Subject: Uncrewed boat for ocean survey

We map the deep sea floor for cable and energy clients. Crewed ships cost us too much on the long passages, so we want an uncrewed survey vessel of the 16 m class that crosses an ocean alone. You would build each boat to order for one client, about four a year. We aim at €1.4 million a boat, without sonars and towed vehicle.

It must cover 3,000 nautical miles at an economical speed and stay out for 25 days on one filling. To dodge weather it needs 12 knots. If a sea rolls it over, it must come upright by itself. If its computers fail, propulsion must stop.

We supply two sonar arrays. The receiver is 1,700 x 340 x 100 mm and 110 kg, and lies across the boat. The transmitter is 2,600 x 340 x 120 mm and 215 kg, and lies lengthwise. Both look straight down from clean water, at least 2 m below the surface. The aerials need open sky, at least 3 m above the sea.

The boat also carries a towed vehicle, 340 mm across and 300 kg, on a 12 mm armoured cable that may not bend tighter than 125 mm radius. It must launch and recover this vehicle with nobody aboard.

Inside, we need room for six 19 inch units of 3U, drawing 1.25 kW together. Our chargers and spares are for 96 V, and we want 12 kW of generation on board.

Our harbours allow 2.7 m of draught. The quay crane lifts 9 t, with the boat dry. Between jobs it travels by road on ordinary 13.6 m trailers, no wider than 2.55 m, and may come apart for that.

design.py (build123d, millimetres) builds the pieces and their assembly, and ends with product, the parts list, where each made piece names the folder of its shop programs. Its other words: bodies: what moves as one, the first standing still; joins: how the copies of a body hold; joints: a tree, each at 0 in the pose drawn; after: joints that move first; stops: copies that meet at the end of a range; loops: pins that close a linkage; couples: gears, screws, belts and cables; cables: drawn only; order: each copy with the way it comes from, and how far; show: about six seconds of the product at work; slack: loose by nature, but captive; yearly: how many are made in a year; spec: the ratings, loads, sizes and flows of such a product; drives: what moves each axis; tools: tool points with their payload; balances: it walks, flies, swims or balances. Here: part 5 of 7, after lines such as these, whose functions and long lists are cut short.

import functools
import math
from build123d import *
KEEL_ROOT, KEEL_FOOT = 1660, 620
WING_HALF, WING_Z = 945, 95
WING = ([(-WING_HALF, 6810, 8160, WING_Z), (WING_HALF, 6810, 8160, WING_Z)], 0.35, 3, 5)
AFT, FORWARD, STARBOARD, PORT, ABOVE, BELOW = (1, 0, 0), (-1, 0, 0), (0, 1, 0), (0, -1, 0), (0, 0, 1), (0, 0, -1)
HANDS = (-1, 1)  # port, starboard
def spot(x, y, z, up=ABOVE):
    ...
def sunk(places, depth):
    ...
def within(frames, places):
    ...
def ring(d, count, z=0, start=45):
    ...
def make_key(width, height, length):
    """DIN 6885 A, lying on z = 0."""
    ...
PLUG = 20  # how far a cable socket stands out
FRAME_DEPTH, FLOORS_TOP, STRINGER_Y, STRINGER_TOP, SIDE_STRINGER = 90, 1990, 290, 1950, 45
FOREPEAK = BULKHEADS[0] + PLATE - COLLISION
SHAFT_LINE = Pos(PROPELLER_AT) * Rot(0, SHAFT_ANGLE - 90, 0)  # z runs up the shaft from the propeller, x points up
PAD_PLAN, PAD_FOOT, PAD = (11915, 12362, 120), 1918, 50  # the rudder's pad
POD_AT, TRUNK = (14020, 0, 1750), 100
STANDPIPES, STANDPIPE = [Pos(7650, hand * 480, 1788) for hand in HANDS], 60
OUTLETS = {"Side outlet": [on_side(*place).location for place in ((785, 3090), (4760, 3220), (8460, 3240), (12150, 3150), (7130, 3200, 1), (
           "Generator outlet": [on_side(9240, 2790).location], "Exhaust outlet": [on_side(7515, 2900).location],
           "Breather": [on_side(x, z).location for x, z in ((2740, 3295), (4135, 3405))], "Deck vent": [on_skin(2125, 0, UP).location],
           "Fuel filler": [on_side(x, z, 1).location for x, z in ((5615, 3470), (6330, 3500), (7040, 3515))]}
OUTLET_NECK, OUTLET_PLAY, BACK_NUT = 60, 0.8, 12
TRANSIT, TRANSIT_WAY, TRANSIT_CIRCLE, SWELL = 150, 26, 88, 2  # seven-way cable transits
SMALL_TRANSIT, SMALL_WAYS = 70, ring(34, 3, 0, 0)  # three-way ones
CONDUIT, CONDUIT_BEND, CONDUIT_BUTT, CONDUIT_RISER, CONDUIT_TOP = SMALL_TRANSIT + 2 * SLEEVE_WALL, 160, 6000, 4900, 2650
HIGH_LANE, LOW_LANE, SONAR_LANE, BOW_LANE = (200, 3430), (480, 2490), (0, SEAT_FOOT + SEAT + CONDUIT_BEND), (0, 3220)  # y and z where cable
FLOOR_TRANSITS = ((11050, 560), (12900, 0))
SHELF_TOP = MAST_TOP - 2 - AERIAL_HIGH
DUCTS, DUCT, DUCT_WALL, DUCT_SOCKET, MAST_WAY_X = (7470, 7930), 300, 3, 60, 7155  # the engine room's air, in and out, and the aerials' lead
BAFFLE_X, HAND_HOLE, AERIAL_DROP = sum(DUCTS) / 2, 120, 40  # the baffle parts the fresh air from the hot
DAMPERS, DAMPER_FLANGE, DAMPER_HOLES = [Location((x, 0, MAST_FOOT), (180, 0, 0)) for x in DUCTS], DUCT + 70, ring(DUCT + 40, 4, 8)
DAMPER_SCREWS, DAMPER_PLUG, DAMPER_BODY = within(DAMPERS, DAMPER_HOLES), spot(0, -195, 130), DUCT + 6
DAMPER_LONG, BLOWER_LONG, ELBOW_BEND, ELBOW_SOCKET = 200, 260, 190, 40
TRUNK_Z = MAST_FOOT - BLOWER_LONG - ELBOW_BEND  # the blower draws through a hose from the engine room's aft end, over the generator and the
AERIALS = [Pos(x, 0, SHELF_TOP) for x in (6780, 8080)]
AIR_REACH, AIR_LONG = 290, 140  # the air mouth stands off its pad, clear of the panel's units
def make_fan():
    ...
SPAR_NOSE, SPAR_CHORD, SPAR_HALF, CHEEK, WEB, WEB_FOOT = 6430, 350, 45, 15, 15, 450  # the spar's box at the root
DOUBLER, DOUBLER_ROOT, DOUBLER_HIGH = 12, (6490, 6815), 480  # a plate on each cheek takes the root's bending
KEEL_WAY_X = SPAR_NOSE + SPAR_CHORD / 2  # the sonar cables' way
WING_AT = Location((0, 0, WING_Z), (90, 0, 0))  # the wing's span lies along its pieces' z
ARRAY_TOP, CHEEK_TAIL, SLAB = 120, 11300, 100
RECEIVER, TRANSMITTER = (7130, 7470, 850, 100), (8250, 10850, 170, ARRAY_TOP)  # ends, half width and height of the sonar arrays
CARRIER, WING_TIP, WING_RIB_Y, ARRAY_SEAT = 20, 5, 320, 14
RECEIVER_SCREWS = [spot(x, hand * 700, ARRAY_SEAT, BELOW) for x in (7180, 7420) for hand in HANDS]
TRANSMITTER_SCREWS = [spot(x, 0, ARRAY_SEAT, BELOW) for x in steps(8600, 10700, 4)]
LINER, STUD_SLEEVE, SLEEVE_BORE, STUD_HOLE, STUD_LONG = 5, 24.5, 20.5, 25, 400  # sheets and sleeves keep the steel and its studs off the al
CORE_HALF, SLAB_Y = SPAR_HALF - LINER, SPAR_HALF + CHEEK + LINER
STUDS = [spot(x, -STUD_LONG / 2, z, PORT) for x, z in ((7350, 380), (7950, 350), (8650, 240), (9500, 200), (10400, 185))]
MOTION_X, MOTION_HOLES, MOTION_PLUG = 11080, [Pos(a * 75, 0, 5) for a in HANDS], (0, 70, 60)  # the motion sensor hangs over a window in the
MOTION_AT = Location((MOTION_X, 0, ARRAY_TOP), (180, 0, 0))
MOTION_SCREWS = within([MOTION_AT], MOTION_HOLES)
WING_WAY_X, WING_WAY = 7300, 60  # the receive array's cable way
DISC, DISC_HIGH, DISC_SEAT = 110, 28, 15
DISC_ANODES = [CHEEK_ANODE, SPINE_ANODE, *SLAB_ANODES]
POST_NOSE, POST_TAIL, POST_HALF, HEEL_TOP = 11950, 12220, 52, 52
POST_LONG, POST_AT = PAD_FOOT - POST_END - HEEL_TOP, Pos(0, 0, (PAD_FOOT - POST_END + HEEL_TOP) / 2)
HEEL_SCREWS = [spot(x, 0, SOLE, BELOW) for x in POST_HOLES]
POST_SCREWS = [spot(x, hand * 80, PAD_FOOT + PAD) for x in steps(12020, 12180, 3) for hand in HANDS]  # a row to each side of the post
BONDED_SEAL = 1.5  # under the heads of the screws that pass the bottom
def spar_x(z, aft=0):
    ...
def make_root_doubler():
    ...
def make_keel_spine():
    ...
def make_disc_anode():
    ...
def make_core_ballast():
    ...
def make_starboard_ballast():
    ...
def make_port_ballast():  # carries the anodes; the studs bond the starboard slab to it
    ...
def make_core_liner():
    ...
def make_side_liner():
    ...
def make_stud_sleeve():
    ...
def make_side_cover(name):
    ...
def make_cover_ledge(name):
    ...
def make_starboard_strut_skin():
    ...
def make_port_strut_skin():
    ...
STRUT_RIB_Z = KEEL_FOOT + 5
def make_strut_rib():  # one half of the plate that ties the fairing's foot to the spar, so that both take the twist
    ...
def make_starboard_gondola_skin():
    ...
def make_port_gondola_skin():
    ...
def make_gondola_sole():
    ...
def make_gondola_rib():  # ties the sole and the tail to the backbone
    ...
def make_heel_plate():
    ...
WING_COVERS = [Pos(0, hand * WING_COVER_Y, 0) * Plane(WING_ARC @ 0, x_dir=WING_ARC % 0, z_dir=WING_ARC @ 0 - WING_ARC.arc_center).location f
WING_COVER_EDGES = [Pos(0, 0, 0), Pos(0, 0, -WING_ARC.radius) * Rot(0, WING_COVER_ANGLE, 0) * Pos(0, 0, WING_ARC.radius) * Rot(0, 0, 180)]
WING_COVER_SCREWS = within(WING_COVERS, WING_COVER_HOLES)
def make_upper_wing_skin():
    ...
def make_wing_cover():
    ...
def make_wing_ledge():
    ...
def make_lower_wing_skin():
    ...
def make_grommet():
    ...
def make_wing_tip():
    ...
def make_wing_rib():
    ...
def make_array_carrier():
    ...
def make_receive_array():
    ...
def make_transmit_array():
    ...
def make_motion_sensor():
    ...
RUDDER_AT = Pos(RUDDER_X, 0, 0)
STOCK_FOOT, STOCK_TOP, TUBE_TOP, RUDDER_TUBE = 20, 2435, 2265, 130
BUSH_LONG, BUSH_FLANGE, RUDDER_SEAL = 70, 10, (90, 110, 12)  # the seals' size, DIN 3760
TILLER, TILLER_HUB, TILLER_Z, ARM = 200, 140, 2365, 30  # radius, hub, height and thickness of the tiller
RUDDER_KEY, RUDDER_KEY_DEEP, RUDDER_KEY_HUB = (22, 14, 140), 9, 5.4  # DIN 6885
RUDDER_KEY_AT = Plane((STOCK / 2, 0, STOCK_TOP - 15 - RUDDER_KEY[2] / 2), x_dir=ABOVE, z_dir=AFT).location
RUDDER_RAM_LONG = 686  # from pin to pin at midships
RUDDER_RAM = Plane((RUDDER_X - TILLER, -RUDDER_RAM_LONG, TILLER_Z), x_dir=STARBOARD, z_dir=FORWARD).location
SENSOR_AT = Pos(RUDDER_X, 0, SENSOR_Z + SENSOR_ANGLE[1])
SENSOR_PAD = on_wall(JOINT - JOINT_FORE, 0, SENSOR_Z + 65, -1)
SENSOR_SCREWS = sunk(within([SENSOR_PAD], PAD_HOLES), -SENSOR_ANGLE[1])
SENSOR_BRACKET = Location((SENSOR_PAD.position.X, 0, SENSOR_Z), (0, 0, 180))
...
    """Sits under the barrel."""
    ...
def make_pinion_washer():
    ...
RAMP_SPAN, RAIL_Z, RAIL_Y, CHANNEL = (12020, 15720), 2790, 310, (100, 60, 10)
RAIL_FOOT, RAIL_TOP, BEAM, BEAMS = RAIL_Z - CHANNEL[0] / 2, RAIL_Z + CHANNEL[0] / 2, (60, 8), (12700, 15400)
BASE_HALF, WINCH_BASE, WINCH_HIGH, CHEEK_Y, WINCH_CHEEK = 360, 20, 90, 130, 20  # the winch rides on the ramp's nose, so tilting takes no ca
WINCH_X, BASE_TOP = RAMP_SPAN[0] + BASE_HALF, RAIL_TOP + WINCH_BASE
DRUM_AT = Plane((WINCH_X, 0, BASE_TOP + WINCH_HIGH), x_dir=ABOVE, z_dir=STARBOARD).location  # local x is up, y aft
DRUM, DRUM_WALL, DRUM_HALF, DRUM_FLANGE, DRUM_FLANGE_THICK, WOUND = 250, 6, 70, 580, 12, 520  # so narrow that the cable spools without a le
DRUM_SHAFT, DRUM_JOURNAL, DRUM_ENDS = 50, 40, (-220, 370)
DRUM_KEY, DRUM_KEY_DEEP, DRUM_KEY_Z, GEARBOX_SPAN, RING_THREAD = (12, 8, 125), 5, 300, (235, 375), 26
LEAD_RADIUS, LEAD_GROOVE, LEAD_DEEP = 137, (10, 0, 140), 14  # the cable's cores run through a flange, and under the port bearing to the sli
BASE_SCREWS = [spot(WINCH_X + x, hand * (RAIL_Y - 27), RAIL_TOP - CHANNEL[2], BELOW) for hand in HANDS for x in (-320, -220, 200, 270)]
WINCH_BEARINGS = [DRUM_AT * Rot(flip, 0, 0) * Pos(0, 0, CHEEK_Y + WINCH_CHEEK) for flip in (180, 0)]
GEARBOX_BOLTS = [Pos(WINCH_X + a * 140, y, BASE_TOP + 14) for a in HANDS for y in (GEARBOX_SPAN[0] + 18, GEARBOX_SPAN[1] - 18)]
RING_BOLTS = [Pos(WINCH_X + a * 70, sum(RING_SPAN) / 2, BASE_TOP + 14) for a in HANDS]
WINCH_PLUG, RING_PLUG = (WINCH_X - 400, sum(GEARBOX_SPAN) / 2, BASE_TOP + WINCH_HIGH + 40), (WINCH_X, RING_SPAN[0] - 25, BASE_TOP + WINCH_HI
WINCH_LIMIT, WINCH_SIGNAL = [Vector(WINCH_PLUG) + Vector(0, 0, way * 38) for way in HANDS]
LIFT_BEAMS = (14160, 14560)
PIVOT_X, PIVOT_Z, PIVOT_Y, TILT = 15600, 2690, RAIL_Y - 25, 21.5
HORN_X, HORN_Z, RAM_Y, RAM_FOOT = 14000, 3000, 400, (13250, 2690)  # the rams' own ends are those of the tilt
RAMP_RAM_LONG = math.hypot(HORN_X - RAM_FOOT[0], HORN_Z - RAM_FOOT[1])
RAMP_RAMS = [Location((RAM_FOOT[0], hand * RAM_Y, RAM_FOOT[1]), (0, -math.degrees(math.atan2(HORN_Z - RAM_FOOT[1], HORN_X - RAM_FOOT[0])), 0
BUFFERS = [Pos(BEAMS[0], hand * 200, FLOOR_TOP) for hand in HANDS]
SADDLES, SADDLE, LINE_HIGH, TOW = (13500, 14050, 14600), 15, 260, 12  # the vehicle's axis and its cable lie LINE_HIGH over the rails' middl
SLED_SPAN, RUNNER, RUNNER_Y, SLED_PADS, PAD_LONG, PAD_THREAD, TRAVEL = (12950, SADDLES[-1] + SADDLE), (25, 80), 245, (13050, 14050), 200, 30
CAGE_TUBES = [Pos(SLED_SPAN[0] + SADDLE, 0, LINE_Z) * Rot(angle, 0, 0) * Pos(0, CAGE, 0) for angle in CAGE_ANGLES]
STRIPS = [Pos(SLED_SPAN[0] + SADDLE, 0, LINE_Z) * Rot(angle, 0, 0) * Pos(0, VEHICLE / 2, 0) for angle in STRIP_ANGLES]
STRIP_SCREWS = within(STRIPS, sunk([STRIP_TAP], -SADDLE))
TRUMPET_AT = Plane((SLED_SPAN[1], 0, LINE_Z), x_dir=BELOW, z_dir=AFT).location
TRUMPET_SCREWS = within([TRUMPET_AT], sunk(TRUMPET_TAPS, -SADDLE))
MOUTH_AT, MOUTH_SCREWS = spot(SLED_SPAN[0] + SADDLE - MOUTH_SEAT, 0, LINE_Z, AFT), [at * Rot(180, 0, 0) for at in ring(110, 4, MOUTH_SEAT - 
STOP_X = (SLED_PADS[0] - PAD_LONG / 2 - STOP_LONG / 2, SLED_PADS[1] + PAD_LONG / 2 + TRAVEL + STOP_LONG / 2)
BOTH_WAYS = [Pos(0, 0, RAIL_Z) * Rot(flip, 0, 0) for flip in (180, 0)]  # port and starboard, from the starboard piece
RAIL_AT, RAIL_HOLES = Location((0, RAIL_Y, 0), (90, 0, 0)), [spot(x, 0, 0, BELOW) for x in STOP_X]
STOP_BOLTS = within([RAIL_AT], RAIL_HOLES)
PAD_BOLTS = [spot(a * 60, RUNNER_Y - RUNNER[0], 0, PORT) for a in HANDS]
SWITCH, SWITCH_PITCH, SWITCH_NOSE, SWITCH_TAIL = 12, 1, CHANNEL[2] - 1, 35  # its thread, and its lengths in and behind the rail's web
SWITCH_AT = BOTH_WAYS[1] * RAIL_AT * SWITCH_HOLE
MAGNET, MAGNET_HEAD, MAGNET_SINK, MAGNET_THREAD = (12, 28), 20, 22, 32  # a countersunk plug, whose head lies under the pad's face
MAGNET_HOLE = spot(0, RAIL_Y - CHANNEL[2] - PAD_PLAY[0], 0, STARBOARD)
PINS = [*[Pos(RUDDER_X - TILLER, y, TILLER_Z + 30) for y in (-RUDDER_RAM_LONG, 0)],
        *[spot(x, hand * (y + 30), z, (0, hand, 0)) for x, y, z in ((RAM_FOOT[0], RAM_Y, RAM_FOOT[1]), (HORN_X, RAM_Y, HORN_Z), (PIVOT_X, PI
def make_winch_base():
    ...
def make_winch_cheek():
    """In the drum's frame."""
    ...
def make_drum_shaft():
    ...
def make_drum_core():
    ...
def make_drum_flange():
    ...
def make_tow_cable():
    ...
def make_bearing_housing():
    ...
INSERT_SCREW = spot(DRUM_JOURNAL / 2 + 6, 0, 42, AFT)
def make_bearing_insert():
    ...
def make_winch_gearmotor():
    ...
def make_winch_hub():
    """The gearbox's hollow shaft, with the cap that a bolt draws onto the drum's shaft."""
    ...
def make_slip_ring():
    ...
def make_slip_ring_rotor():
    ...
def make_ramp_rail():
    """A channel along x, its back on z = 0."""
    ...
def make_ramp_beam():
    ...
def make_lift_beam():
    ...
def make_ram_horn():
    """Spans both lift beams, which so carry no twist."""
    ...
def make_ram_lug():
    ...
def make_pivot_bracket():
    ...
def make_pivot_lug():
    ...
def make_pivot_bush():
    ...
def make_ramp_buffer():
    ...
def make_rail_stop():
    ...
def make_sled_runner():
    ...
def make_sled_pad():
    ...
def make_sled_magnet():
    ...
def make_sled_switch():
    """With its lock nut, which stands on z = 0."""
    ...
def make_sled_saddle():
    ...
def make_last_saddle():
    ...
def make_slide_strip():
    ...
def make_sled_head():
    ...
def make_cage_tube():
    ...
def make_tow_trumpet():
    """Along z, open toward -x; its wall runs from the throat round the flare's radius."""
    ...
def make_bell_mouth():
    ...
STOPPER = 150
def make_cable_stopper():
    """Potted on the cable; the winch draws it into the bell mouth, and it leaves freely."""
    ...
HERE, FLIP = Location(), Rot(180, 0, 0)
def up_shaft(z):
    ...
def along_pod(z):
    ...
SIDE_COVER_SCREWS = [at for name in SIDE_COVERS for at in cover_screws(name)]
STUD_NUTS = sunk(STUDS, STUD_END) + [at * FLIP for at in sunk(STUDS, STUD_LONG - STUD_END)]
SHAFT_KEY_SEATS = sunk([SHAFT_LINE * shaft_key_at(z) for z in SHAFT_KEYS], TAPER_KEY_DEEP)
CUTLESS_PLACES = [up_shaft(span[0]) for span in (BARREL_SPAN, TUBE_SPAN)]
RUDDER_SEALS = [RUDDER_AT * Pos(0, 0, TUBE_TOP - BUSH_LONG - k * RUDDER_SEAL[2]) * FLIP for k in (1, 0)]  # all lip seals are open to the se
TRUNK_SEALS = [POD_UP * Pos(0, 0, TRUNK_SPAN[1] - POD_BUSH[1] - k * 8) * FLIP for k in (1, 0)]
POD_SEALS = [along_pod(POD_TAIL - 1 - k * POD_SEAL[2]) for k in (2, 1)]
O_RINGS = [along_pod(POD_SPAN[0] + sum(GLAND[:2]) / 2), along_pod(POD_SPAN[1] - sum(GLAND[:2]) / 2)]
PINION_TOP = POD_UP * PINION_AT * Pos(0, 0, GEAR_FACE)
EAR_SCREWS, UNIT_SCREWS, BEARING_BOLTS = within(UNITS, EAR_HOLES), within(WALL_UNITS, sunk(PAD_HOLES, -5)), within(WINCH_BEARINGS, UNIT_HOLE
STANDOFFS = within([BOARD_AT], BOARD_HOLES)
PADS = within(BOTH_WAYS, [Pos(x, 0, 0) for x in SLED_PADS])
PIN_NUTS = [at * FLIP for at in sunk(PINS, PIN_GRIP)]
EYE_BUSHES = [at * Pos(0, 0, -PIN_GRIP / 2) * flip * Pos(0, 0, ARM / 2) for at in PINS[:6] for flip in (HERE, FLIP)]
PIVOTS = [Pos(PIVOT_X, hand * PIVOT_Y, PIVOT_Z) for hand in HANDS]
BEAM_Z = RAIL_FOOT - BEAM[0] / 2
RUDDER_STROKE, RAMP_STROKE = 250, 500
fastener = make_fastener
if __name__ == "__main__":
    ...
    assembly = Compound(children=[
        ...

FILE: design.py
        *[Pos(0, hand * (SPAR_HALF + CHEEK + DOUBLER / 2), 0) * make_root_doubler() for hand in HANDS],  # Root doubler
        HERE * make_keel_spine(),  # Keel spine-1
        HERE * make_core_ballast(),  # Core ballast-1
        Pos(0, -SLAB_Y - SLAB / 2, 0) * make_port_ballast(),  # Port ballast-1
        Pos(0, SLAB_Y + SLAB / 2, 0) * make_starboard_ballast(),  # Starboard ballast-1
        *[at * make_disc_anode() for at in DISC_ANODES],  # Disc anode
        *[at * fastener("ISO4762 M10x30") for at in sunk(DISC_ANODES, -DISC_SEAT)],  # Disc screw
        *[Pos(0, hand * (CORE_HALF + LINER / 2), 0) * make_core_liner() for hand in HANDS],  # Core liner
        *[Pos(0, hand * (SLAB_Y - LINER / 2), 0) * make_side_liner() for hand in HANDS],  # Side liner
        *[at * make_stud_sleeve() for at in sunk(STUDS, STUD_LONG / 2 + SLAB_Y - 0.5)],  # Stud sleeve
        *[at * fastener("ROD M20x400") for at in STUDS],  # Ballast stud
        *[at * fastener("ISO7040 M20") for at in STUD_NUTS],  # Ballast nut
        MOTION_AT * make_motion_sensor(),  # Motion sensor-1
        *[at * fastener("ISO4762 M8x16") for at in MOTION_SCREWS],  # Motion screw
        *[Pos(0, 0, STRUT_RIB_Z) * flip * make_strut_rib() for flip in (FLIP, HERE)],  # Strut rib
        HERE * make_port_strut_skin(),  # Port strut skin-1
        HERE * make_starboard_strut_skin(),  # Starboard strut skin-1
        HERE * make_port_gondola_skin(),  # Port gondola skin-1
        HERE * make_starboard_gondola_skin(),  # Starboard gondola skin-1
        HERE * make_cover_ledge("Gondola cover"),  # Gondola ledge-1
        HERE * make_side_cover("Gondola cover"),  # Gondola cover-1
        HERE * make_cover_ledge("Nose cover"),  # Nose ledge-1
        HERE * make_side_cover("Nose cover"),  # Nose cover-1
        HERE * make_cover_ledge("Strut cover"),  # Strut ledge-1
        HERE * make_side_cover("Strut cover"),  # Strut cover-1
        *[at * fastener("ISO10642 M6x16") for at in SIDE_COVER_SCREWS],  # Side cover screw
        *[at * make_wing_cover() for at in WING_COVERS],  # Wing cover
        *[at * make_wing_ledge() for at in within(WING_COVERS, WING_COVER_EDGES)],  # Wing ledge
        *[at * fastener("ISO10642 M6x16") for at in WING_COVER_SCREWS],  # Wing screw
        HERE * make_gondola_sole(),  # Gondola sole-1
        HERE * make_gondola_rib(),  # Gondola rib-1
        HERE * make_heel_plate(),  # Heel plate-1
        RUDDER_AT * make_heel_bush(),  # Heel bush-1
        WING_AT * make_upper_wing_skin(),  # Upper wing skin-1
        WING_AT * FLIP * make_lower_wing_skin(),  # Lower wing skin-1
        *[WING_AT * Pos(0, 0, hand * (WING_HALF + WING_TIP / 2)) * make_wing_tip() for hand in HANDS],  # Wing tip
        *[WING_AT * Pos(0, 0, hand * WING_RIB_Y) * make_wing_rib() for hand in HANDS],  # Wing rib
        Pos(WING_WAY_X, 0, 2 * WING_Z - WING[3] / 2) * make_grommet(),  # Grommet-1
        HERE * make_array_carrier(),  # Array carrier-1
        HERE * make_receive_array(),  # Receive array-1
        HERE * make_transmit_array(),  # Transmit array-1
        *[at * fastener("ISO4762 M12x110") for at in RECEIVER_SCREWS],  # Receiver screw
        *[at * fastener("ISO4762 M12x130") for at in TRANSMITTER_SCREWS],  # Transmitter screw
        # The rudder
        HERE * make_rudder_pad(),  # Rudder pad-1
        *[POST_AT * flip * make_post_skin() for flip in (FLIP, HERE)],  # Post skin
        POST_AT * make_post_back(),  # Post back-1
        Pos(0, 0, HEEL_TOP) * make_post_foot(),  # Post foot-1
        HERE * make_post_head(),  # Post head-1
        *[at * make_bonded_seal() for at in POST_SCREWS],  # Bonded seal
        *[at * fastener("ISO4762 M16x80") for at in sunk(POST_SCREWS, -BONDED_SEAL)],  # Post screw
        *[at * fastener("ISO4762 M12x70") for at in HEEL_SCREWS],  # Heel screw
        RUDDER_AT * make_rudder_tube(),  # Rudder tube-1
        HERE * make_tube_brace(),  # Tube brace-1
        RUDDER_AT * Pos(0, 0, PAD_FOOT) * FLIP * make_rudder_bush(),  # Rudder bush-1
        RUDDER_AT * Pos(0, 0, TUBE_TOP) * make_head_bush(),  # Head bush-1
        *[at * make_lip_seal(*RUDDER_SEAL) for at in RUDDER_SEALS],  # Rudder seal
        RUDDER_AT * make_rudder_stock(),  # Rudder stock-1
        RUDDER_AT * make_seal_sleeve(),  # Seal sleeve-1
        RUDDER_AT * make_foot_rib(),  # Foot rib-1
        RUDDER_AT * make_middle_rib(),  # Middle rib-1
        RUDDER_AT * make_head_rib(),  # Head rib-1
        RUDDER_AT * make_port_blade_skin(),  # Port blade skin-1
        RUDDER_AT * make_starboard_blade_skin(),  # Starboard blade skin-1
        RUDDER_AT * RUDDER_KEY_AT * Pos(0, 0, -RUDDER_KEY_DEEP) * make_key(*RUDDER_KEY),  # Rudder key-1
        RUDDER_AT * make_tiller_hub(),  # Tiller hub-1
        RUDDER_AT * Pos(0, 0, TILLER_Z) * make_tiller(),  # Tiller-1
        RUDDER_AT * TILLER_SCREW * make_set_screw(12, 30),  # Tiller screw-1
        RUDDER_AT * Pos(0, 0, STOCK_TOP) * make_sensor_magnet(),  # Sensor magnet-1
        SENSOR_BRACKET * make_sensor_bracket(),  # Sensor bracket-1
        *[at * fastener("ISO4762 M8x25") for at in SENSOR_SCREWS],  # Bracket screw
        SENSOR_AT * make_rudder_sensor(),  # Rudder sensor-1

        Pos(0, 0, TILLER_Z) * make_ram_anchor(),  # Ram anchor-1
        RUDDER_RAM * make_ram_barrel(RUDDER_STROKE),  # Rudder ram barrel-1
        RUDDER_RAM * Pos(RUDDER_RAM_LONG - RUDDER_STROKE - RAM_DEAD, 0, 0) * make_ram_rod(RUDDER_STROKE),  # Rudder ram rod-1
        *[at * make_eye_bush() for at in EYE_BUSHES],  # Eye bush
        *[at * make_shoulder_screw() for at in PINS],  # Pin
        *[at * fastener("ISO7040 M20") for at in PIN_NUTS],  # Pin nut
        # The main shaft line
        HERE * make_bracket_palm(),  # Bracket palm-1
        BRACKET_LEGS[-1] * make_bracket_leg(-1),  # Port bracket leg-1
        BRACKET_LEGS[1] * make_bracket_leg(1),  # Starboard bracket leg-1
        SHAFT_LINE * make_bracket_barrel(),  # Bracket barrel-1
        *[at * make_cutless_bearing() for at in CUTLESS_PLACES],  # Cutless bearing
        *[at * make_chock() for at in CUTLESS_PLACES],  # Chock
        up_shaft(TUBE_SPAN[0]) * make_stern_tube(),  # Stern tube-1
        up_shaft(TUBE_SPAN[1]) * make_seal_bellows(),  # Seal bellows-1
        up_shaft(TUBE_SPAN[1] + SEAL_FACE) * make_seal_rotor(),  # Seal rotor-1
        up_shaft(TUBE_SPAN[1] - 30) * make_hose_clip(),  # Hose clip-1
        up_shaft(TUBE_SPAN[1] + SEAL_FACE) * ROTOR_SCREW * make_set_screw(8, 16),  # Rotor screw-1
        SHAFT_LINE * make_propeller_shaft(),  # Propeller shaft-1
        *[at * make_key(*SHAFT_KEY) for at in SHAFT_KEY_SEATS],  # Shaft key
        SHAFT_LINE * make_main_propeller(),  # Main propeller-1
        SHAFT_LINE * make_tail_cone(),  # Tail cone-1
        SHAFT_LINE * CONE_SCREW * fastener("ISO4762 M16x80"),  # Cone screw-1
        SHAFT_LINE * make_coupling(),  # Coupling-1
        up_shaft(SHAFT_HEAD + DRAW) * make_end_washer(),  # End washer-1
        up_shaft(SHAFT_HEAD + DRAW + END_WASHER[1]) * fastener("ISO4017 M16x40"),  # End bolt-1
        *[SHAFT_LINE * at * fastener("ISO4017 M10x35") for at in COUPLING_BOLTS],  # Coupling bolt
        SHAFT_LINE * make_gearbox_flange(),  # Gearbox flange-1
        HERE * make_engine(),  # Engine-1
        *[at * make_engine_mount() for at in ENGINE_FEET],  # Engine mount
        *[at * fastener("ISO4017 M12x30") for at in MOUNT_BOLTS],  # Mount bolt
        *[at * make_jack_nut() for at in sunk(ENGINE_FEET, JACK_NUT - MOUNT_HIGH)],  # Jack nut
        *[at * fastener("ISO4032 M16") for at in sunk(ENGINE_FEET, -MOUNT_HIGH - 20)],  # Mount nut
        # Tanks, supply and controls
        *[Pos(0, hand * STRINGER_Y, 0) * make_rack_bearer() for hand in HANDS],  # Rack bearer
        *[Pos(0, hand * STRINGER_Y, 0) * make_tank_bearer() for hand in HANDS],  # Tank bearer
        *[Pos(0, hand * STRINGER_Y, 0) * make_engine_bearer() for hand in HANDS],  # Engine bearer
        *[at * make_tank_shell() for at in TANKS],  # Tank shell
        *[at * Pos(way * (TANK[0] - TANK_END) / 2, 0, 0) * make_tank_end() for at in TANKS for way in HANDS],  # Tank end
        *[at * make_tank_baffle() for at in TANKS],  # Tank baffle
        *[at * make_tank_side() for at in TANKS],  # Tank side
        *[at * TANK_HEAD * make_tank_head() for at in TANKS],  # Tank head
        *[at * make_tank_foot() for at in within(TANKS, TANK_FEET)],  # Tank foot
        *[at * fastener("ISO4017 M12x35") for at in TANK_BOLTS],  # Tank bolt
        HERE * make_platform(),  # Platform-1
        *[at * make_battery() for at in BATTERIES],  # Battery
        GENERATOR_AT * make_generator(),  # Generator-1
        SMALL_LOCK_AT * make_generator_waterlock(),  # Generator waterlock-1
        *[at * fastener("ISO4762 M10x20") for at in PLATFORM_BOLTS],  # Platform bolt
        STARTER_AT * make_starter_battery(),  # Starter battery-1
        *[at * fastener("ISO4017 M12x30") for at in STARTER_BOLTS],  # Starter bolt
        *[at * make_shock_mount() for at in sunk(RACK_BOLTS, RACK_BASE + SHOCK_HIGH)],  # Shock mount
        RACK_AT * make_rack_base(),  # Rack base-1
        *[RACK_AT * at * make_rack_post() for at in RACK_POSTS],  # Rack post
        RACK_TOP * make_rack_top(),  # Rack top-1
        FAN_AT * make_fan(),  # Fan-1
        *[FAN_AT * at * fastener("ISO4762 M6x16") for at in FAN_HOLES],  # Fan screw
        *[at * fastener("ISO4017 M12x30") for at in RACK_BOLTS],  # Rack bolt
        *[at * make_rack_unit() for at in UNITS[:2]],  # Sonar processor
        *[at * make_rack_unit() for at in UNITS[2:5]],  # Computer
        UNITS[5] * make_rack_unit(switch=True),  # Radio unit-1
        FUSE_BOX_AT * make_fuse_box(),  # Fuse box-1
        *[at * fastener("ISO4762 M6x12") for at in EAR_SCREWS],  # Ear screw
        HERE * make_power_panel(),  # Power panel-1
        SWITCHBOX[0][0] * make_panel_unit(SWITCHBOX, 0),  # Switchbox-1
        DRIVE_BOX[0][0] * make_panel_unit(DRIVE_BOX, 9),  # Pod inverter-1
        DRIVE_BOX[0][1] * make_panel_unit(DRIVE_BOX, 5),  # Servo drive-1
        *[at * make_panel_unit(CONVERTER, 5) for at in CONVERTER[0]],  # Converter
        *[at * fastener("ISO4762 M6x16") for at in PANEL_SCREWS],  # Panel screw
        *[at * make_standoff() for at in STANDOFFS],  # Standoff
        BOARD_AT * Pos(0, 0, BOARD_LIFT) * make_safety_board(),  # Safety board-1
        *[at * fastener("ISO4762 M3x6") for at in sunk(STANDOFFS, -BOARD_LIFT - BOARD[2])],  # Board screw
        BOARD_AT * make_board_hood(),  # Board hood-1
        *[BOARD_AT * at * fastener("ISO4762 M6x12") for at in HOOD_HOLES],  # Hood screw
        *[at * make_mounting_pad() for at in (*WALL_UNITS, SENSOR_PAD)],  # Mounting pad
        *[at * make_bilge_pump() for at in PUMPS[:4] + PUMPS[5:]],  # Bilge pump
        PUMPS[4] * make_suction_pump(),  # Suction pump-1
        STRUM_AT * make_strum(),  # Strum-1
        *[at * make_fuel_filter() for at in FILTERS],  # Fuel filter
        FUEL_VALVE_AT * make_fuel_valve(),  # Fuel valve-1
        EXTINGUISHER_AT * make_extinguisher(),  # Extinguisher-1
        WATERLOCK_AT * make_waterlock(),  # Waterlock-1
        GOOSENECK_AT * make_gooseneck(),  # Gooseneck-1
        *[at * fastener("ISO4762 M8x16") for at in UNIT_SCREWS],  # Unit screw
        *[at * make_standpipe() for at in STANDPIPES],  # Standpipe
        *[at * make_seacock() for at in SEACOCKS],  # Seacock
        HERE * make_pump_shelf(),  # Pump shelf-1
        *[at * make_power_pack() for at in POWER_PACKS],  # Power pack
        VALVES_AT * make_valve_block(),  # Valve block-1
        *[at * fastener("ISO4762 M10x25") for at in SHELF_BOLTS],  # Shelf bolt
        # The electric pod
        POD * make_pod_barrel(),  # Pod barrel-1
        POD_UP * make_pod_stock(),  # Pod stock-1
        POD_UP * Pos(0, 0, STOCK_MOUTH) * make_pod_transit(),  # Pod transit-1
        POD * make_pod_stator(),  # Pod stator-1
        POD * make_pod_nose(),  # Pod nose-1
        POD * make_pod_tail(),  # Pod tail-1
        *[at * make_o_ring() for at in O_RINGS],  # O-ring
        *[POD * at * fastener("ISO10642 M6x25") for at in CAP_SCREWS],  # Cap screw
        POD * make_pod_anode(),  # Pod anode-1
        *[POD * at * fastener("ISO4762 M6x20") for at in ANODE_SCREWS],  # Anode screw
        *[along_pod(z) * make_outer_ring() for z in POD_BEARINGS],  # Outer ring
        *[along_pod(z) * make_inner_ring() for z in POD_BEARINGS],  # Inner ring
        *[at * make_lip_seal(*POD_SEAL) for at in POD_SEALS],  # Pod seal
        POD * make_pod_shaft(),  # Pod shaft-1
        along_pod(ROTOR_SPAN[0]) * make_pod_rotor(),  # Pod rotor-1
        POD * shaft_key_at(POD_KEY_Z, POD_SEAT) * Pos(0, 0, -POD_KEY_DEEP) * make_key(*POD_KEY),  # Pod key-1
        POD * make_pod_spacer(),  # Pod spacer-1
        along_pod(POD_PROPELLER_Z) * make_pod_propeller(),  # Pod propeller-1
        POD * make_pod_nut(),  # Pod nut-1
        POD_UP * make_pod_trunk(),  # Pod trunk-1
        *[POD_UP * at * make_pod_bush() for at in (Pos(0, 0, TRUNK_SPAN[0]) * FLIP, Pos(0, 0, TRUNK_SPAN[1]))],  # Pod bush
        *[at * make_lip_seal(POD_STOCK, POD_BUSH[0], 8) for at in TRUNK_SEALS],  # Trunk seal
        POD_UP * make_gear_deck(),  # Gear deck-1
        *[POD_UP * at * fastener("ISO4762 M8x25") for at in DECK_SCREWS + within([SERVO_AT], SERVO_SCREWS)],  # Gear screw
        POD_UP * SERVO_AT * make_steering_servo(),  # Steering servo-1
        POD_UP * PINION_AT * make_servo_shaft(),  # Servo shaft-1
        POD_UP * PINION_AT * make_steering_pinion(),  # Steering pinion-1
        PINION_TOP * make_pinion_washer(),  # Pinion washer-1
        PINION_TOP * Pos(0, 0, 4) * fastener("ISO4762 M6x16"),  # Pinion screw-1
        POD_UP * WHEEL_KEY_AT * Pos(0, 0, -SHAFT_KEY_DEEP) * make_key(*WHEEL_KEY),  # Wheel key-1
        POD_UP * make_steering_wheel(),  # Steering wheel-1
        POD_UP * Pos(0, 0, WHEEL_TOP) * make_lock_nut(),  # Lock nut-1
        # The winch
        HERE * make_winch_base(),  # Winch base-1
        *[at * fastener("ISO4762 M10x30") for at in BASE_SCREWS],  # Base screw
        *[at * fastener("ISO4017 M10x30") for at in GEARBOX_BOLTS + RING_BOLTS],  # Winch bolt
        *[at * make_winch_cheek() for at in sunk(WINCH_BEARINGS, WINCH_CHEEK)],  # Winch cheek
        *[at * make_bearing_housing() for at in WINCH_BEARINGS],  # Bearing housing
        *[at * make_bearing_insert() for at in sunk(WINCH_BEARINGS, -2)],  # Bearing insert
        *[at * INSERT_SCREW * Pos(0, 0, -0.01) * make_set_screw(6, 6) for at in sunk(WINCH_BEARINGS, -2)],  # Insert screw
        *[at * fastener("ISO4017 M14x35") for at in BEARING_BOLTS],  # Bearing bolt
        DRUM_AT * make_drum_shaft(),  # Drum shaft-1
        DRUM_AT * Pos(0, 0, -DRUM_HALF) * make_drum_core(),  # Drum core-1
        *[DRUM_AT * Pos(0, 0, z) * make_drum_flange() for z in (-DRUM_HALF - DRUM_FLANGE_THICK, DRUM_HALF)],  # Drum flange
        DRUM_AT * Pos(0, 0, -DRUM_HALF) * make_tow_cable(),  # Tow cable-1
        DRUM_AT * shaft_key_at(DRUM_KEY_Z, DRUM_JOURNAL) * Pos(0, 0, -DRUM_KEY_DEEP) * make_key(*DRUM_KEY),  # Drum key-1
        HERE * make_winch_gearmotor(),  # Winch gearmotor-1
        DRUM_AT * make_winch_hub(),  # Winch hub-1
        DRUM_AT * Pos(0, 0, DRUM_ENDS[1] + 10) * fastener("ISO4017 M12x30"),  # Hub bolt-1
        HERE * make_slip_ring(),  # Slip ring-1
        DRUM_AT * make_slip_ring_rotor(),  # Slip ring rotor-1
        # The ramp and its sled
        *[at * RAIL_AT * make_ramp_rail() for at in BOTH_WAYS],  # Ramp rail
        *[Pos(x, 0, BEAM_Z) * make_ramp_beam() for x in BEAMS],  # Ramp beam
        *[Pos(x, 0, BEAM_Z) * make_lift_beam() for x in LIFT_BEAMS],  # Lift beam
        *[Pos(HORN_X, hand * RAM_Y, HORN_Z) * make_ram_horn() for hand in HANDS],  # Ram horn
        *[at * make_pivot_lug() for at in PIVOTS],  # Pivot lug
        *[at * Rot(-hand * 90, 0, 0) * make_pivot_bush() for at, hand in zip(PIVOTS, HANDS)],  # Pivot bush
        *[at * Pos(0, way * 22.5, 0) * make_pivot_bracket() for at in PIVOTS for way in HANDS],  # Pivot bracket
        *[Pos(RAM_FOOT[0], hand * RAM_Y, RAM_FOOT[1]) * make_ram_lug() for hand in HANDS],  # Ram lug
        *[at * make_ram_barrel(RAMP_STROKE, transducer=True) for at in RAMP_RAMS],  # Ramp ram barrel
        *[at * Pos(RAMP_RAM_LONG - RAMP_STROKE - RAM_DEAD, 0, 0) * make_ram_rod(RAMP_STROKE) for at in RAMP_RAMS],  # Ramp ram rod
        *[at * make_ramp_buffer() for at in BUFFERS],  # Ramp buffer
        *[at * Pos(x, 0, 0) * make_rail_stop() for at in BOTH_WAYS for x in STOP_X],  # Rail stop
        *[at * fastener("ISO4017 M12x40") for at in within(BOTH_WAYS, STOP_BOLTS)],  # Stop bolt
        *[at * make_sled_runner() for at in BOTH_WAYS],  # Sled runner
        *[at * make_sled_pad() for at in PADS],  # Sled pad
        *[at * fastener("ISO4762 M10x50") for at in within(PADS, PAD_BOLTS)],  # Pad bolt
        *[at * make_sled_magnet() for at in within(PADS[2:], sunk([MAGNET_HOLE], (MAGNET_SINK - MAGNET_HEAD) / 2))],  # Sled magnet
        SWITCH_AT * make_sled_switch(),  # Sled switch-1
        *[Pos(x, 0, RAIL_Z) * make_sled_saddle() for x in SADDLES[:-1]],  # Sled saddle
        Pos(SADDLES[-1], 0, RAIL_Z) * make_last_saddle(),  # Last saddle-1
        Pos(SLED_SPAN[0], 0, RAIL_Z) * make_sled_head(),  # Sled head-1
        *[at * make_cage_tube() for at in CAGE_TUBES],  # Cage tube
        *[at * make_slide_strip() for at in STRIPS],  # Slide strip
        *[at * fastener("ISO4762 M8x35") for at in STRIP_SCREWS],  # Strip screw
        TRUMPET_AT * make_tow_trumpet(),  # Tow trumpet-1
        *[at * fastener("ISO4762 M8x35") for at in TRUMPET_SCREWS],  # Trumpet screw
        MOUTH_AT * make_bell_mouth(),  # Bell mouth-1
        *[MOUTH_AT * at * fastener("ISO4762 M8x35") for at in MOUTH_SCREWS],  # Mouth screw
        MOUTH_AT * make_cable_stopper(),  # Cable stopper-1
    ])


# ---------------------------------------------------------------- cables and hoses
POWER, SIGNAL, HOSE = "orange rubber", "grey rubber", "black rubber"


def cable(d, finish, *route):
    """Straight runs between points, bent to 3.5 diameters at each; a body's name puts the points after it on that body."""
    body, stops = "hull", []
    for item in route:
        if isinstance(item, str):
            body = item
        else:
            stops.append((body, Vector(item)))
    ways = [(b[1] - a[1]).normalized() for a, b in zip(stops, stops[1:])]
    through = [(*stops[0], ways[0])]
    for (body, corner), before, after in zip(stops[1:], ways, ways[1:]):
        lead = 3.5 * d * math.tan(math.radians(before.get_angle(after)) / 2)
        through += [(body, corner - before * lead, before), (body, corner + after * lead, after)] if lead > 1 else [(body, corner, after)]
    through.append((*stops[-1], ways[-1]))
    return {"d": d, "finish": finish, "through": [[body, [round(v, 1) for v in at], [round(v, 4) for v in way]] for body, at, way in through]}


def out_of(socket, run):
    return [socket.position, (socket * Pos(0, 0, run)).position]


def into(socket, run):
    return out_of(socket, run)[::-1]


def way_in(lane_, hand, k, *stations):
    """Points in line with way k of a transit; 0 is its middle."""
    y, z, _ = ring(TRANSIT_CIRCLE, 6, 0, 0)[k - 1].position if k else Vector()
    return [(x, hand * lane_[0] + y, lane_[1] + z) for x in stations]


def floor_way(transit, k, *heights):
    x, y, _ = ring(TRANSIT_CIRCLE, 6, 0, 0)[k - 1].position + Vector(FLOOR_TRANSITS[transit])
    return [(x, y, z) for z in heights]


def panel_socket(unit, copy, k):
    return unit[0][copy] * Pos(*unit[2][k], unit[1][2] + PLUG)


def switchbox(k):
    return panel_socket(SWITCHBOX, 0, k)


def rack(unit, k, z=0):
    return UNITS[unit] * spot(UNIT_DEEP + PLUG, UNIT_PLUGS[k], z, AFT)


def fuse_box(k):
    return FUSE_BOX_AT * Pos(*FUSE_PLUGS[k], FUSE_BOX[2] + PLUG)


def generator(k):
    return GENERATOR_AT * Pos(*GENERATOR_PLUGS[k], GENERATOR[2] + PLUG)


def valves(k):
    return VALVES_AT * Pos(*VALVE_PLUGS[k], 150 + PLUG)


def terminal(k):
    return BOARD_AT * spot(*TERMINALS[k], BOARD_LIFT + BOARD[2] + 5, (0, TERMINALS[k][1], 0))


def outlet_neck(name, k):
    return OUTLETS[name][k] * Pos(0, 0, -OUTLET_NECK) * FLIP


def to_rack(hand, k, start, unit, plug):
    """Along the high lane from x = start, and down behind the rack."""
    return [*way_in(HIGH_LANE, hand, k, start, 4900), *into(rack(unit, plug), 200)]


def low_lane(hand, k, end):
    """From the power panel down past the generator, and aft as far as x = end."""
    (x, y, z), = way_in(LOW_LANE, hand, k, 10400)
    return [(x, y, 2720), (x, y, z), (end, y, z)]


def down_keel(k):
    """From the rack up to the conduit's head, through it to the keel, and down the spar."""
    x, y, _ = SMALL_WAYS[k].position
    start, head = out_of(rack(k // 2, 1 + k % 2), 130), CONDUIT_TOP + 70 + 20 * k
    knee = CONDUIT_BEND * (2 - math.sqrt(2))  # cuts each of the conduit's corners
    level = SONAR_LANE[1]
    return [*start, (start[1].X, y, head), (CONDUIT_RISER + x, y, head), (CONDUIT_RISER + x, y, level + knee), (CONDUIT_RISER + x + knee, y, level), (KEEL_WAY_X + x - knee, y, level),
            (KEEL_WAY_X + x, y, level - knee), (KEEL_WAY_X + x, y, KEEL_ROOT - 60), (spar_x(600, SPAR_CHORD / 2) + x, y, 600)]


def down_mast(k):
    x, y, _ = SMALL_WAYS[k].position
    return [(MAST_WAY_X + x, y, 5700), (MAST_WAY_X + x, y, 3540 + 20 * k), *to_rack(1, (4, 2, 3)[k], 5600, 5, k + 1)]


def on_top(unit_, spout, run):
    return into(unit_ * spot(*spout, RISE), run)


def bow_way(k, *stations):
    y, z, _ = SMALL_WAYS[k].position
    return [(x, BOW_LANE[0] + y, BOW_LANE[1] + z) for x in stations]

def to_ramp(hand, k, rise=0):
    """Up through the fore floor, aft along the bay, over to the ramp at its pivot, and forward along its rail."""
    low, high = 2670 + rise, 2815 + rise
    return [*floor_way(0, k, low + 80), (11500, hand * 590, low), (PIVOT_X - 40, hand * 590, low), "ramp", (PIVOT_X - 40, hand * 325, high), (12800, hand * 325, high)]


def ram_lead(hand):
    barrel, floor_k = RAMP_RAMS[hand > 0], 1 if hand > 0 else 4
    x, y, z = floor_way(1, floor_k, 2670)[0]
    return cable(6, SIGNAL, *out_of(valves(12 if hand > 0 else 4), 180), *way_in(LOW_LANE, hand, 4 if hand > 0 else 1, 11900, 12500), (x, y, 2400), (x, y, z), (13120, hand * 340, z),
                 ("port ram", "starboard ram")[hand > 0], (barrel * Pos(0, -hand * 60, 90)).position, *into(barrel * RAM_PLUG, 45))


def ramp_hose(hand, port):
    barrel, ram = RAMP_RAMS[hand > 0], ("port ram", "starboard ram")[hand > 0]
    lane_k, floor_k = {(-1, 0): (2, 5), (-1, 1): (3, 6), (1, 0): (5, 3), (1, 1): (6, 2)}[hand, port]
    x, y, z = floor_way(1, floor_k, 2700)[0]
    return cable(13, HOSE, *out_of(valves(8 + 2 * port + (hand > 0)), 130), *way_in(LOW_LANE, hand, lane_k, 12150, 12600), (x, y, 2490), (x, y, z), (x + 80, hand * (470 + 30 * port), z),
                 ram, (barrel * Pos(20, hand * (70 + 30 * port), 120)).position, *into(barrel * Pos(ram_ports(RAMP_STROKE)[port], 0, 40), 80))


TANK_TOPS = [at * TANK_HEAD * Pos(0, 0, HEAD_HIGH) for at in TANKS]
TANK_VENTS = within(TANK_TOPS, [Pos(a * 28, 0, 0) for a in HANDS])
GAUGES = [within([at * TANK_HEAD], GAUGE_PLUGS) for at in TANKS[::-1]]  # from aft
LEAD = (DRUM_SHAFT / 2 - LEAD_DEEP + 4, -DRUM_HALF - DRUM_FLANGE_THICK - 28)  # its radius in the groove, and where it drops to it
RISE = (0, 1, 0)  # on a wall
TOW_LEAVES = (DRUM_AT * Rot(0, 0, 17) * Pos((WOUND + TOW) / 2, 0, 0)).position
# Rails. 96 V: the generator (12 kW, 125 A) and two batteries (10 kWh, 150 A each) meet in the switchbox, with its fuses and the drives' contactor.
#   Behind the contactor: pod inverter (90 A; 76 A a phase at 8 kW, 125 A for seconds) to the pod's stator and Hall sensors; servo drive (15 A) to the steering servo, its brake and
#   encoder; winch gearmotor with its own drive, brake and encoder (50 A); two power packs (25 A each). Ahead of it: two converters. No rail is earthed to the hull.
# 24 V, 2 x 60 A from the converters, each on 2 x 16 mm2: valve block with the ramp's two transducers, six bilge pumps, dampers, blower, fuel valve and safety board; and two feeds of 2 x 16 mm2 to the rack's fuse box,
#   either of which carries it (1310 W, 55 A). The fuse box has a fused lead to each of the six rack units (20 A, 2 x 2.5 mm2) and to the fan.
# 12 V: the starter battery, for the engine alone.
# The stop button, the computers' watchdog and the extinguisher's switch hold the safety board's relays in. When one opens, the contactor drops and the engine's fuel is cut;
#   the switchbox then takes the 24 V off the generator's run input, the fuel valve, both dampers and the blower. The computers shut the dampers too, past 60 degrees of heel.
# Each rack unit has an Ethernet lead to the radio unit's switch. The computers reach engine, generator and switchbox by CAN, and by a second CAN line the servo drive, the pod inverter,
#   the valve block (rudder and ramp) and the winch, one after the other. Rudder sensor, slip ring, aerials, arrays and motion sensor have leads of their own to the rack.
#   The switchbox's CAN lead loops through the three tank gauges, and brings them their 24 V. The sled's switch is on the limit input of the winch's drive.
# Each lead is drawn as one cable with all its cores (2 x 70 mm2 for 185 A at 30 across; 2 x 50, or 3 x 25 for 90 A, at 24), and a fuel hose as one with its return
CABLES = [
    cable(30, POWER, *out_of(generator(0), 185), *into(switchbox(1), 150)),
    *[cable(30, POWER, *out_of(at * Pos(200, 0, BATTERY[2] + PLUG), 400), *into(switchbox(k), 200)) for at, k in zip(BATTERIES, (7, 4))],
    cable(24, POWER, *out_of(switchbox(2), 90), *into(panel_socket(DRIVE_BOX, 0, 0), 130)),
    cable(12, POWER, *out_of(switchbox(20), 60), *into(panel_socket(DRIVE_BOX, 1, 0), 100)),
    *[cable(d, POWER, *out_of(switchbox(k), run), *into(panel_socket(CONVERTER, copy, plug), run + 70))  # 24 V out on the thick leads, 96 V in on the thin
      for d, k, copy, plug, run in ((18, 5, 0, 0, 130), (12, 8, 0, 1, 60), (12, 14, 1, 0, 60), (18, 17, 1, 1, 130))],
    cable(POD_CABLE, POWER, *out_of(panel_socket(DRIVE_BOX, 0, 2), 190), *low_lane(1, 0, 13400), (POD_AT[0], 0, LOW_LANE[1]), "pod", *into(POD * spot(-74, 0, 0, FORWARD), 60)),
    cable(14, POWER, *out_of(panel_socket(DRIVE_BOX, 1, 2), 220), *low_lane(1, 1, 13400), *into(POD_UP * SERVO_AT * spot(*SERVO_PLUG, STARBOARD), 90)),
    cable(18, POWER, *out_of(switchbox(6), 108), *low_lane(1, 2, 10850), *floor_way(0, 1, 2528), *to_ramp(1, 1), (WINCH_PLUG[0] - 90, 325, 2815), *into(spot(*WINCH_PLUG, FORWARD), 90)),
    *[cable(16, POWER, *out_of(switchbox(k), 108), *low_lane(1, way, 10800), *into(at * Pos(PACK_PORTS["power"]), 100)) for at, k, way in zip(POWER_PACKS, (0, 3), (4, 5))],
    cable(10, POWER, *out_of(switchbox(12), 108), *low_lane(1, 3, 10800), *into(valves(5), 210)),
    cable(8, POWER, *out_of(switchbox(9), 108), *low_lane(1, 6, 11500), *into(PUMPS[2] * spot(*PUMP_PLUG, RISE), 200)),
    cable(8, POWER, *out_of(switchbox(10), 300), (7700, 160, 3090), (7356, 160, 2600), *into(PUMPS[1] * spot(*PUMP_PLUG, RISE), 200)),
    cable(8, POWER, *out_of(switchbox(15), 300), *way_in(HIGH_LANE, 1, 1, 9800, 4960), *into(PUMPS[0] * spot(*PUMP_PLUG, RISE), 300)),
    cable(8, POWER, *out_of(switchbox(21), 330), *way_in(HIGH_LANE, -1, 0, 9500, 6800), *way_in(HIGH_LANE, 1, 0, 6000, 4800), (3800, 0, 3000), (3400, 0, 3000), *bow_way(0, 2600, FOREPEAK - 100),
          *on_top(PUMPS[3], PUMP_PLUG, 200)),
    cable(8, POWER, *out_of(switchbox(23), 330), *way_in(HIGH_LANE, 1, 4, 9600, 5900), (5500, 30, 3720), *on_top(PUMPS[4], PUMP_PLUG, 70)),
    cable(8, POWER, *out_of(switchbox(22), 150), *low_lane(-1, 4, 13400), *on_top(PUMPS[5], PUMP_PLUG, 150)),
    *[cable(8, POWER, *out_of(switchbox(k), 300), (9800, y, 3560), *into(at * DAMPER_PLUG, 240)) for at, k, y in zip(DAMPERS, (13, 26), (230, 195))],
    cable(8, POWER, *out_of(switchbox(25), 330), (9800, 425, 3480), *into(FUEL_VALVE_AT * VALVE_PLUG, 150)),
    *[cable(18, POWER, *out_of(switchbox(18 + k), 300), *way_in(HIGH_LANE, 1, 5 + k, 9800, 4880 - 30 * k), *into(fuse_box(k), 105 + 30 * k)) for k in (0, 1)],
    cable(6, POWER, *out_of(fuse_box(2), 180), (4805, -160, 3040), *into(FAN_AT * Pos(0, 0, 70), 60)),
    *[cable(10, POWER, *out_of(fuse_box(8 - k), 190 - 10 * k), *into(rack(k, 4), 165 + 10 * k)) for k in range(len(UNITS))],
    *[cable(6, SIGNAL, *out_of(rack(k, 3), 80 - 8 * k), *into(rack(5, k, NETWORK_Z), 80 - 8 * k)) for k in range(len(UNITS) - 1)],
    cable(30, POWER, *out_of(STARTER_AT * Pos(0, 200, 230 + PLUG), 190), (7900, 440, 2470), *into(spot(*ENGINE_PORTS["starter"], (0, 1, 0.7)), 135)),
    cable(8, SIGNAL, *out_of(terminal(0), 50), (10440, -446, 3183), *into(switchbox(11), 90)),
    cable(6, SIGNAL, *out_of(terminal(1), 70), (10300, -474, 3203), *to_rack(-1, 4, 9800, 2, 0)),
    cable(6, SIGNAL, *out_of(terminal(2), 60), (10400, -446, 2987), *low_lane(-1, 1, 10800), *floor_way(0, 5, 2500, 2800), *into(STOP_BUTTON * BUTTON_PLUG, 150)),
    cable(6, SIGNAL, *out_of(switchbox(24), 400), (9600, -330, 3230), (7700, -330, 3100), (7420, -330, 2960), *into(EXTINGUISHER_AT * EXTINGUISHER_PLUG, 200)),
    cable(8, SIGNAL, *out_of(generator(3), 300), *into(switchbox(27), 250)),
    *[ram_lead(hand) for hand in HANDS],
    cable(6, SIGNAL, *out_of(terminal(3), 80), (10300, -474, 2967), *into(spot(*ENGINE_PORTS["stop"]), 250)),
    cable(8, SIGNAL, *out_of(spot(*ENGINE_PORTS["control"]), 500), *to_rack(-1, 6, 7600, 2, 1)),
    cable(8, SIGNAL, *out_of(switchbox(16), 350), (9800, -170, 3250), *way_in(HIGH_LANE, -1, 1, 9600, GAUGES[0][0].position.X), *into(GAUGES[0][0], 200)),
    *[cable(8, SIGNAL, *out_of(aft[1], 200), *into(fore[0], 200)) for aft, fore in zip(GAUGES, GAUGES[1:])],
    cable(8, SIGNAL, *out_of(GAUGES[-1][1], 200), *to_rack(-1, 1, GAUGES[-1][1].position.X, 2, 2)),
    cable(8, SIGNAL, *out_of(panel_socket(DRIVE_BOX, 1, 1), 300), (10000, -190, 3325), *to_rack(-1, 2, 9800, 3, 2)),
    cable(8, SIGNAL, *out_of(panel_socket(DRIVE_BOX, 0, 1), 50), *into(panel_socket(DRIVE_BOX, 1, 3), 50)),
    cable(8, SIGNAL, *out_of(panel_socket(DRIVE_BOX, 0, 3), 148), *low_lane(-1, 2, 10800), *into(valves(13), 230)),
    cable(8, SIGNAL, *out_of(valves(14), 240), *floor_way(0, 2, 2550), *to_ramp(1, 2, 20), (WINCH_SIGNAL.X - 120, 325, 2835), *into(spot(*WINCH_SIGNAL, FORWARD), 120)),
    cable(5, SIGNAL, "ramp", *out_of(SWITCH_AT * Pos(0, 0, SWITCH_TAIL), 25), (SLED_PADS[1] - 200, RAIL_Y + 5, RAIL_Z - 25), (WINCH_LIMIT.X - 40, RAIL_Y + 5, RAIL_Z - 25),
          *into(spot(*WINCH_LIMIT, FORWARD), 40)),
    cable(6, SIGNAL, *out_of(SENSOR_AT * Pos(0, 0, 50), 35), *low_lane(-1, 0, 11700)[::-1], (10300, -380, 3000), *to_rack(-1, 5, 9800, 3, 0)),
    cable(10, SIGNAL, *into(rack(4, 0), 200)[::-1], *way_in(HIGH_LANE, -1, 3, 4900, 9800), (10300, -350, 3000), *low_lane(-1, 6, 10800), *floor_way(0, 4, 2540), *to_ramp(-1, 4),
          (WINCH_X, RING_PLUG[1] - 70, 2815), *into(spot(*RING_PLUG, PORT), 70)),
    *[cable(8, SIGNAL, *out_of(at * Pos(0, 0, -PLUG) * FLIP, AERIAL_DROP), (MAST_WAY_X + SMALL_WAYS[k].position.X, 0, SHELF_TOP - PLUG - AERIAL_DROP), *down_mast(k)) for at, k in zip(AERIALS, (0, 2))],
    cable(8, SIGNAL, *out_of(spot(MAST_WAY_X, 0, SHELF_TOP - PLUG, BELOW), 110), *down_mast(1)),
    cable(14, SIGNAL, *down_keel(0), (7080, 0, 340), *into(Pos(WING_WAY_X, 0, RECEIVER[3] + PLUG), 180)),
    cable(14, SIGNAL, *down_keel(1), (7100, 25, 260), *into(Pos(TRANSMITTER[0] + 80, 0, ARRAY_TOP + PLUG), 120)),
    cable(8, SIGNAL, *down_keel(2), (7100, -25, 260), (8205, -25, 260), (8205, -25, 60), (8205, -200, 60), *into(MOTION_AT * spot(*MOTION_PLUG, STARBOARD), 130)),
    cable(8, SIGNAL, "drum", *[(DRUM_AT * Pos(-r, 0, z)).position for r, z in ((LEAD_RADIUS, -DRUM_HALF), (LEAD_RADIUS, LEAD[1]), LEAD, (LEAD[0], DRUM_ENDS[0]))]),
    cable(TOW, SIGNAL, "drum", TOW_LEAVES, "ramp", TOW_LEAVES + Vector(100, 0, -31), "sled", (MOUTH_AT * Pos(0, 0, -35)).position, "stopper", (MOUTH_AT * Pos(0, 0, STOPPER)).position),  # the tow cable
    # Air, fuel, sea water, exhaust and bilge
    cable(DUCT, HOSE, (DUCTS[1] + ELBOW_BEND, 0, TRUNK_Z), (AIR_MOUTH_AT * Pos(0, 0, AIR_REACH + AIR_LONG)).position),
    *[cable(38, HOSE, outlet_neck("Fuel filler", k).position, (at * TANK_HEAD * Pos(HEAD_SPOUT)).position) for k, at in enumerate(TANKS)],
    *[cable(12, HOSE, *out_of(TANK_VENTS[k + 1], 140), *into(TANK_VENTS[k], 140)) for k in (1, 3)],
    cable(12, HOSE, *out_of(TANK_VENTS[0], 110), *way_in(HIGH_LANE, -1, 0, 5400, 4900), *into(outlet_neck("Breather", 1), 80)),
    *[cable(12, HOSE, *out_of(top, 60), *way_in(HIGH_LANE, 1, k, top.position.X + 110, 7450 + run), *into(FUEL_VALVE_AT * inlet, 40 + run))
      for top, inlet, k, run in zip(TANK_TOPS, VALVE_INS, (0, 3, 2), (50, 90, 130))],
    *[cable(12, HOSE, *out_of(FUEL_VALVE_AT * outlet, 50), *on_top(at, FILTER_IN, 50)) for outlet, at in zip(VALVE_OUTS, FILTERS)],
    cable(12, HOSE, *out_of(FILTERS[0] * Pos(FILTER_OUT), 200), (8200, 420, 2800), *into(spot(*ENGINE_PORTS["fuel"], STARBOARD), 90)),
    cable(12, HOSE, *out_of(FILTERS[1] * Pos(FILTER_OUT), 2300), *into(generator(1), 275)),
    cable(35, HOSE, *out_of(SEACOCKS[1] * Pos(0, 0, SEACOCK_HIGH), 144), *into(spot(*ENGINE_PORTS["water"], FORWARD), 180)),
    cable(12, HOSE, *out_of(spot(*ENGINE_PORTS["bleed"]), 90), *into(up_shaft(TUBE_SPAN[1]) * spot(*SEAL_BARB, AFT), 300)),
    cable(20, HOSE, *out_of(SEACOCKS[0] * Pos(0, 0, SEACOCK_HIGH), 400), (9900, -400, 2780), *into(generator(2), 115)),
    cable(EXHAUST, HOSE, ENGINE_PORTS["exhaust"], (WATERLOCK_AT * Pos(LOCK_IN)).position),
    cable(EXHAUST, HOSE, (WATERLOCK_AT * Pos(LOCK_OUT)).position, LOOP_ENDS[0] - Vector(0, 0, LOOP_LEG)),
    cable(EXHAUST, HOSE, LOOP_ENDS[1] - Vector(0, 0, LOOP_LEG), (*tuple(LOOP_ENDS[1])[:2], 2880), outlet_neck("Exhaust outlet", 0).position),
    cable(SMALL_EXHAUST, HOSE, (GENERATOR_AT * GENERATOR_EXHAUST).position, (SMALL_LOCK_AT * SMALL_LOCK_PORTS[0]).position),
    cable(SMALL_EXHAUST, HOSE, *out_of(SMALL_LOCK_AT * SMALL_LOCK_PORTS[1], 1100), (9240, -500, 3345), *into(outlet_neck("Generator outlet", 0), 310)),  # a loop 900 over the sea
    cable(28, HOSE, *out_of(PUMPS[0] * spot(*PUMP_OUT, RISE), 900), *into(outlet_neck("Side outlet", 1), 160)),
    cable(28, HOSE, *out_of(PUMPS[1] * spot(*PUMP_OUT, RISE), 450), (7700, 130, 3100), (8000, 130, 3290), *into(outlet_neck("Side outlet", 2), 200)),
    cable(19, HOSE, *out_of(PUMPS[2] * spot(*PUMP_OUT, RISE), 330), (12150, -740, 2470), *into(outlet_neck("Side outlet", 3), 72)),
    cable(19, HOSE, *out_of(PUMPS[3] * spot(*PUMP_OUT, RISE), 750), (830, 30, 2700), (785, 45, 2850), *into(outlet_neck("Side outlet", 0), 68)),
    cable(19, HOSE, (PUMPS[4] * Pos(PUMP_IN)).position, (STRUM_X, 0, 3200), (STRUM_X, STRUM_Y, 2600), (STRUM_AT * Pos(0, 0, STRUM[1])).position),
    cable(19, HOSE, *out_of(PUMPS[4] * spot(*PUMP_OUT, RISE), 80), (5600, 90, 3750), (6850, 90, 3560), (7130, 545, 3500), (7130, 545, 3170), *into(outlet_neck("Side outlet", 4), 90)),
    cable(19, HOSE, *out_of(PUMPS[5] * spot(*PUMP_OUT, RISE), 130), (13100, 60, 2400), *way_in(LOW_LANE, 1, 3, 12600, 12270), (12200, 760, 2500), *into(outlet_neck("Side outlet", 5), 72)),
    # Oil, at 100 bar to the rudder and 50 to the ramp
    *[cable(13, HOSE, *out_of(at * Pos(PACK_PORTS[port]), 70 + 30 * k), *into(valves(2 * k + side), 130 + 30 * k)) for side, at in enumerate(POWER_PACKS) for k, port in enumerate(("pressure", "return"))],
    *[cable(13, HOSE, *out_of(valves(6 + k), 100), (11600, -300 + 120 * k, 2410), "rudder ram", *into(RUDDER_RAM * Pos(x, 0, 40), 90)) for k, x in enumerate(ram_ports(RUDDER_STROKE))],
    *[ramp_hose(hand, port) for hand in HANDS for port in (0, 1)],
]

# ---------------------------------------------------------------- pieces
SHEET, ALLOY, STAINLESS, STEEL, BRONZE = "aluminium 5052-H32", "aluminium 6061-T6", "stainless steel 316", "mild steel S235", "phosphor bronze"
ACETAL, LAMINATE = "acetal (POM)", "phenolic laminate"
RED, BLUE, WHITE, GREY, BLACK = "#d2081a paint", "#14303c paint", "#f0eee6 paint", "#8c9296 paint", "#1c1e20 paint"
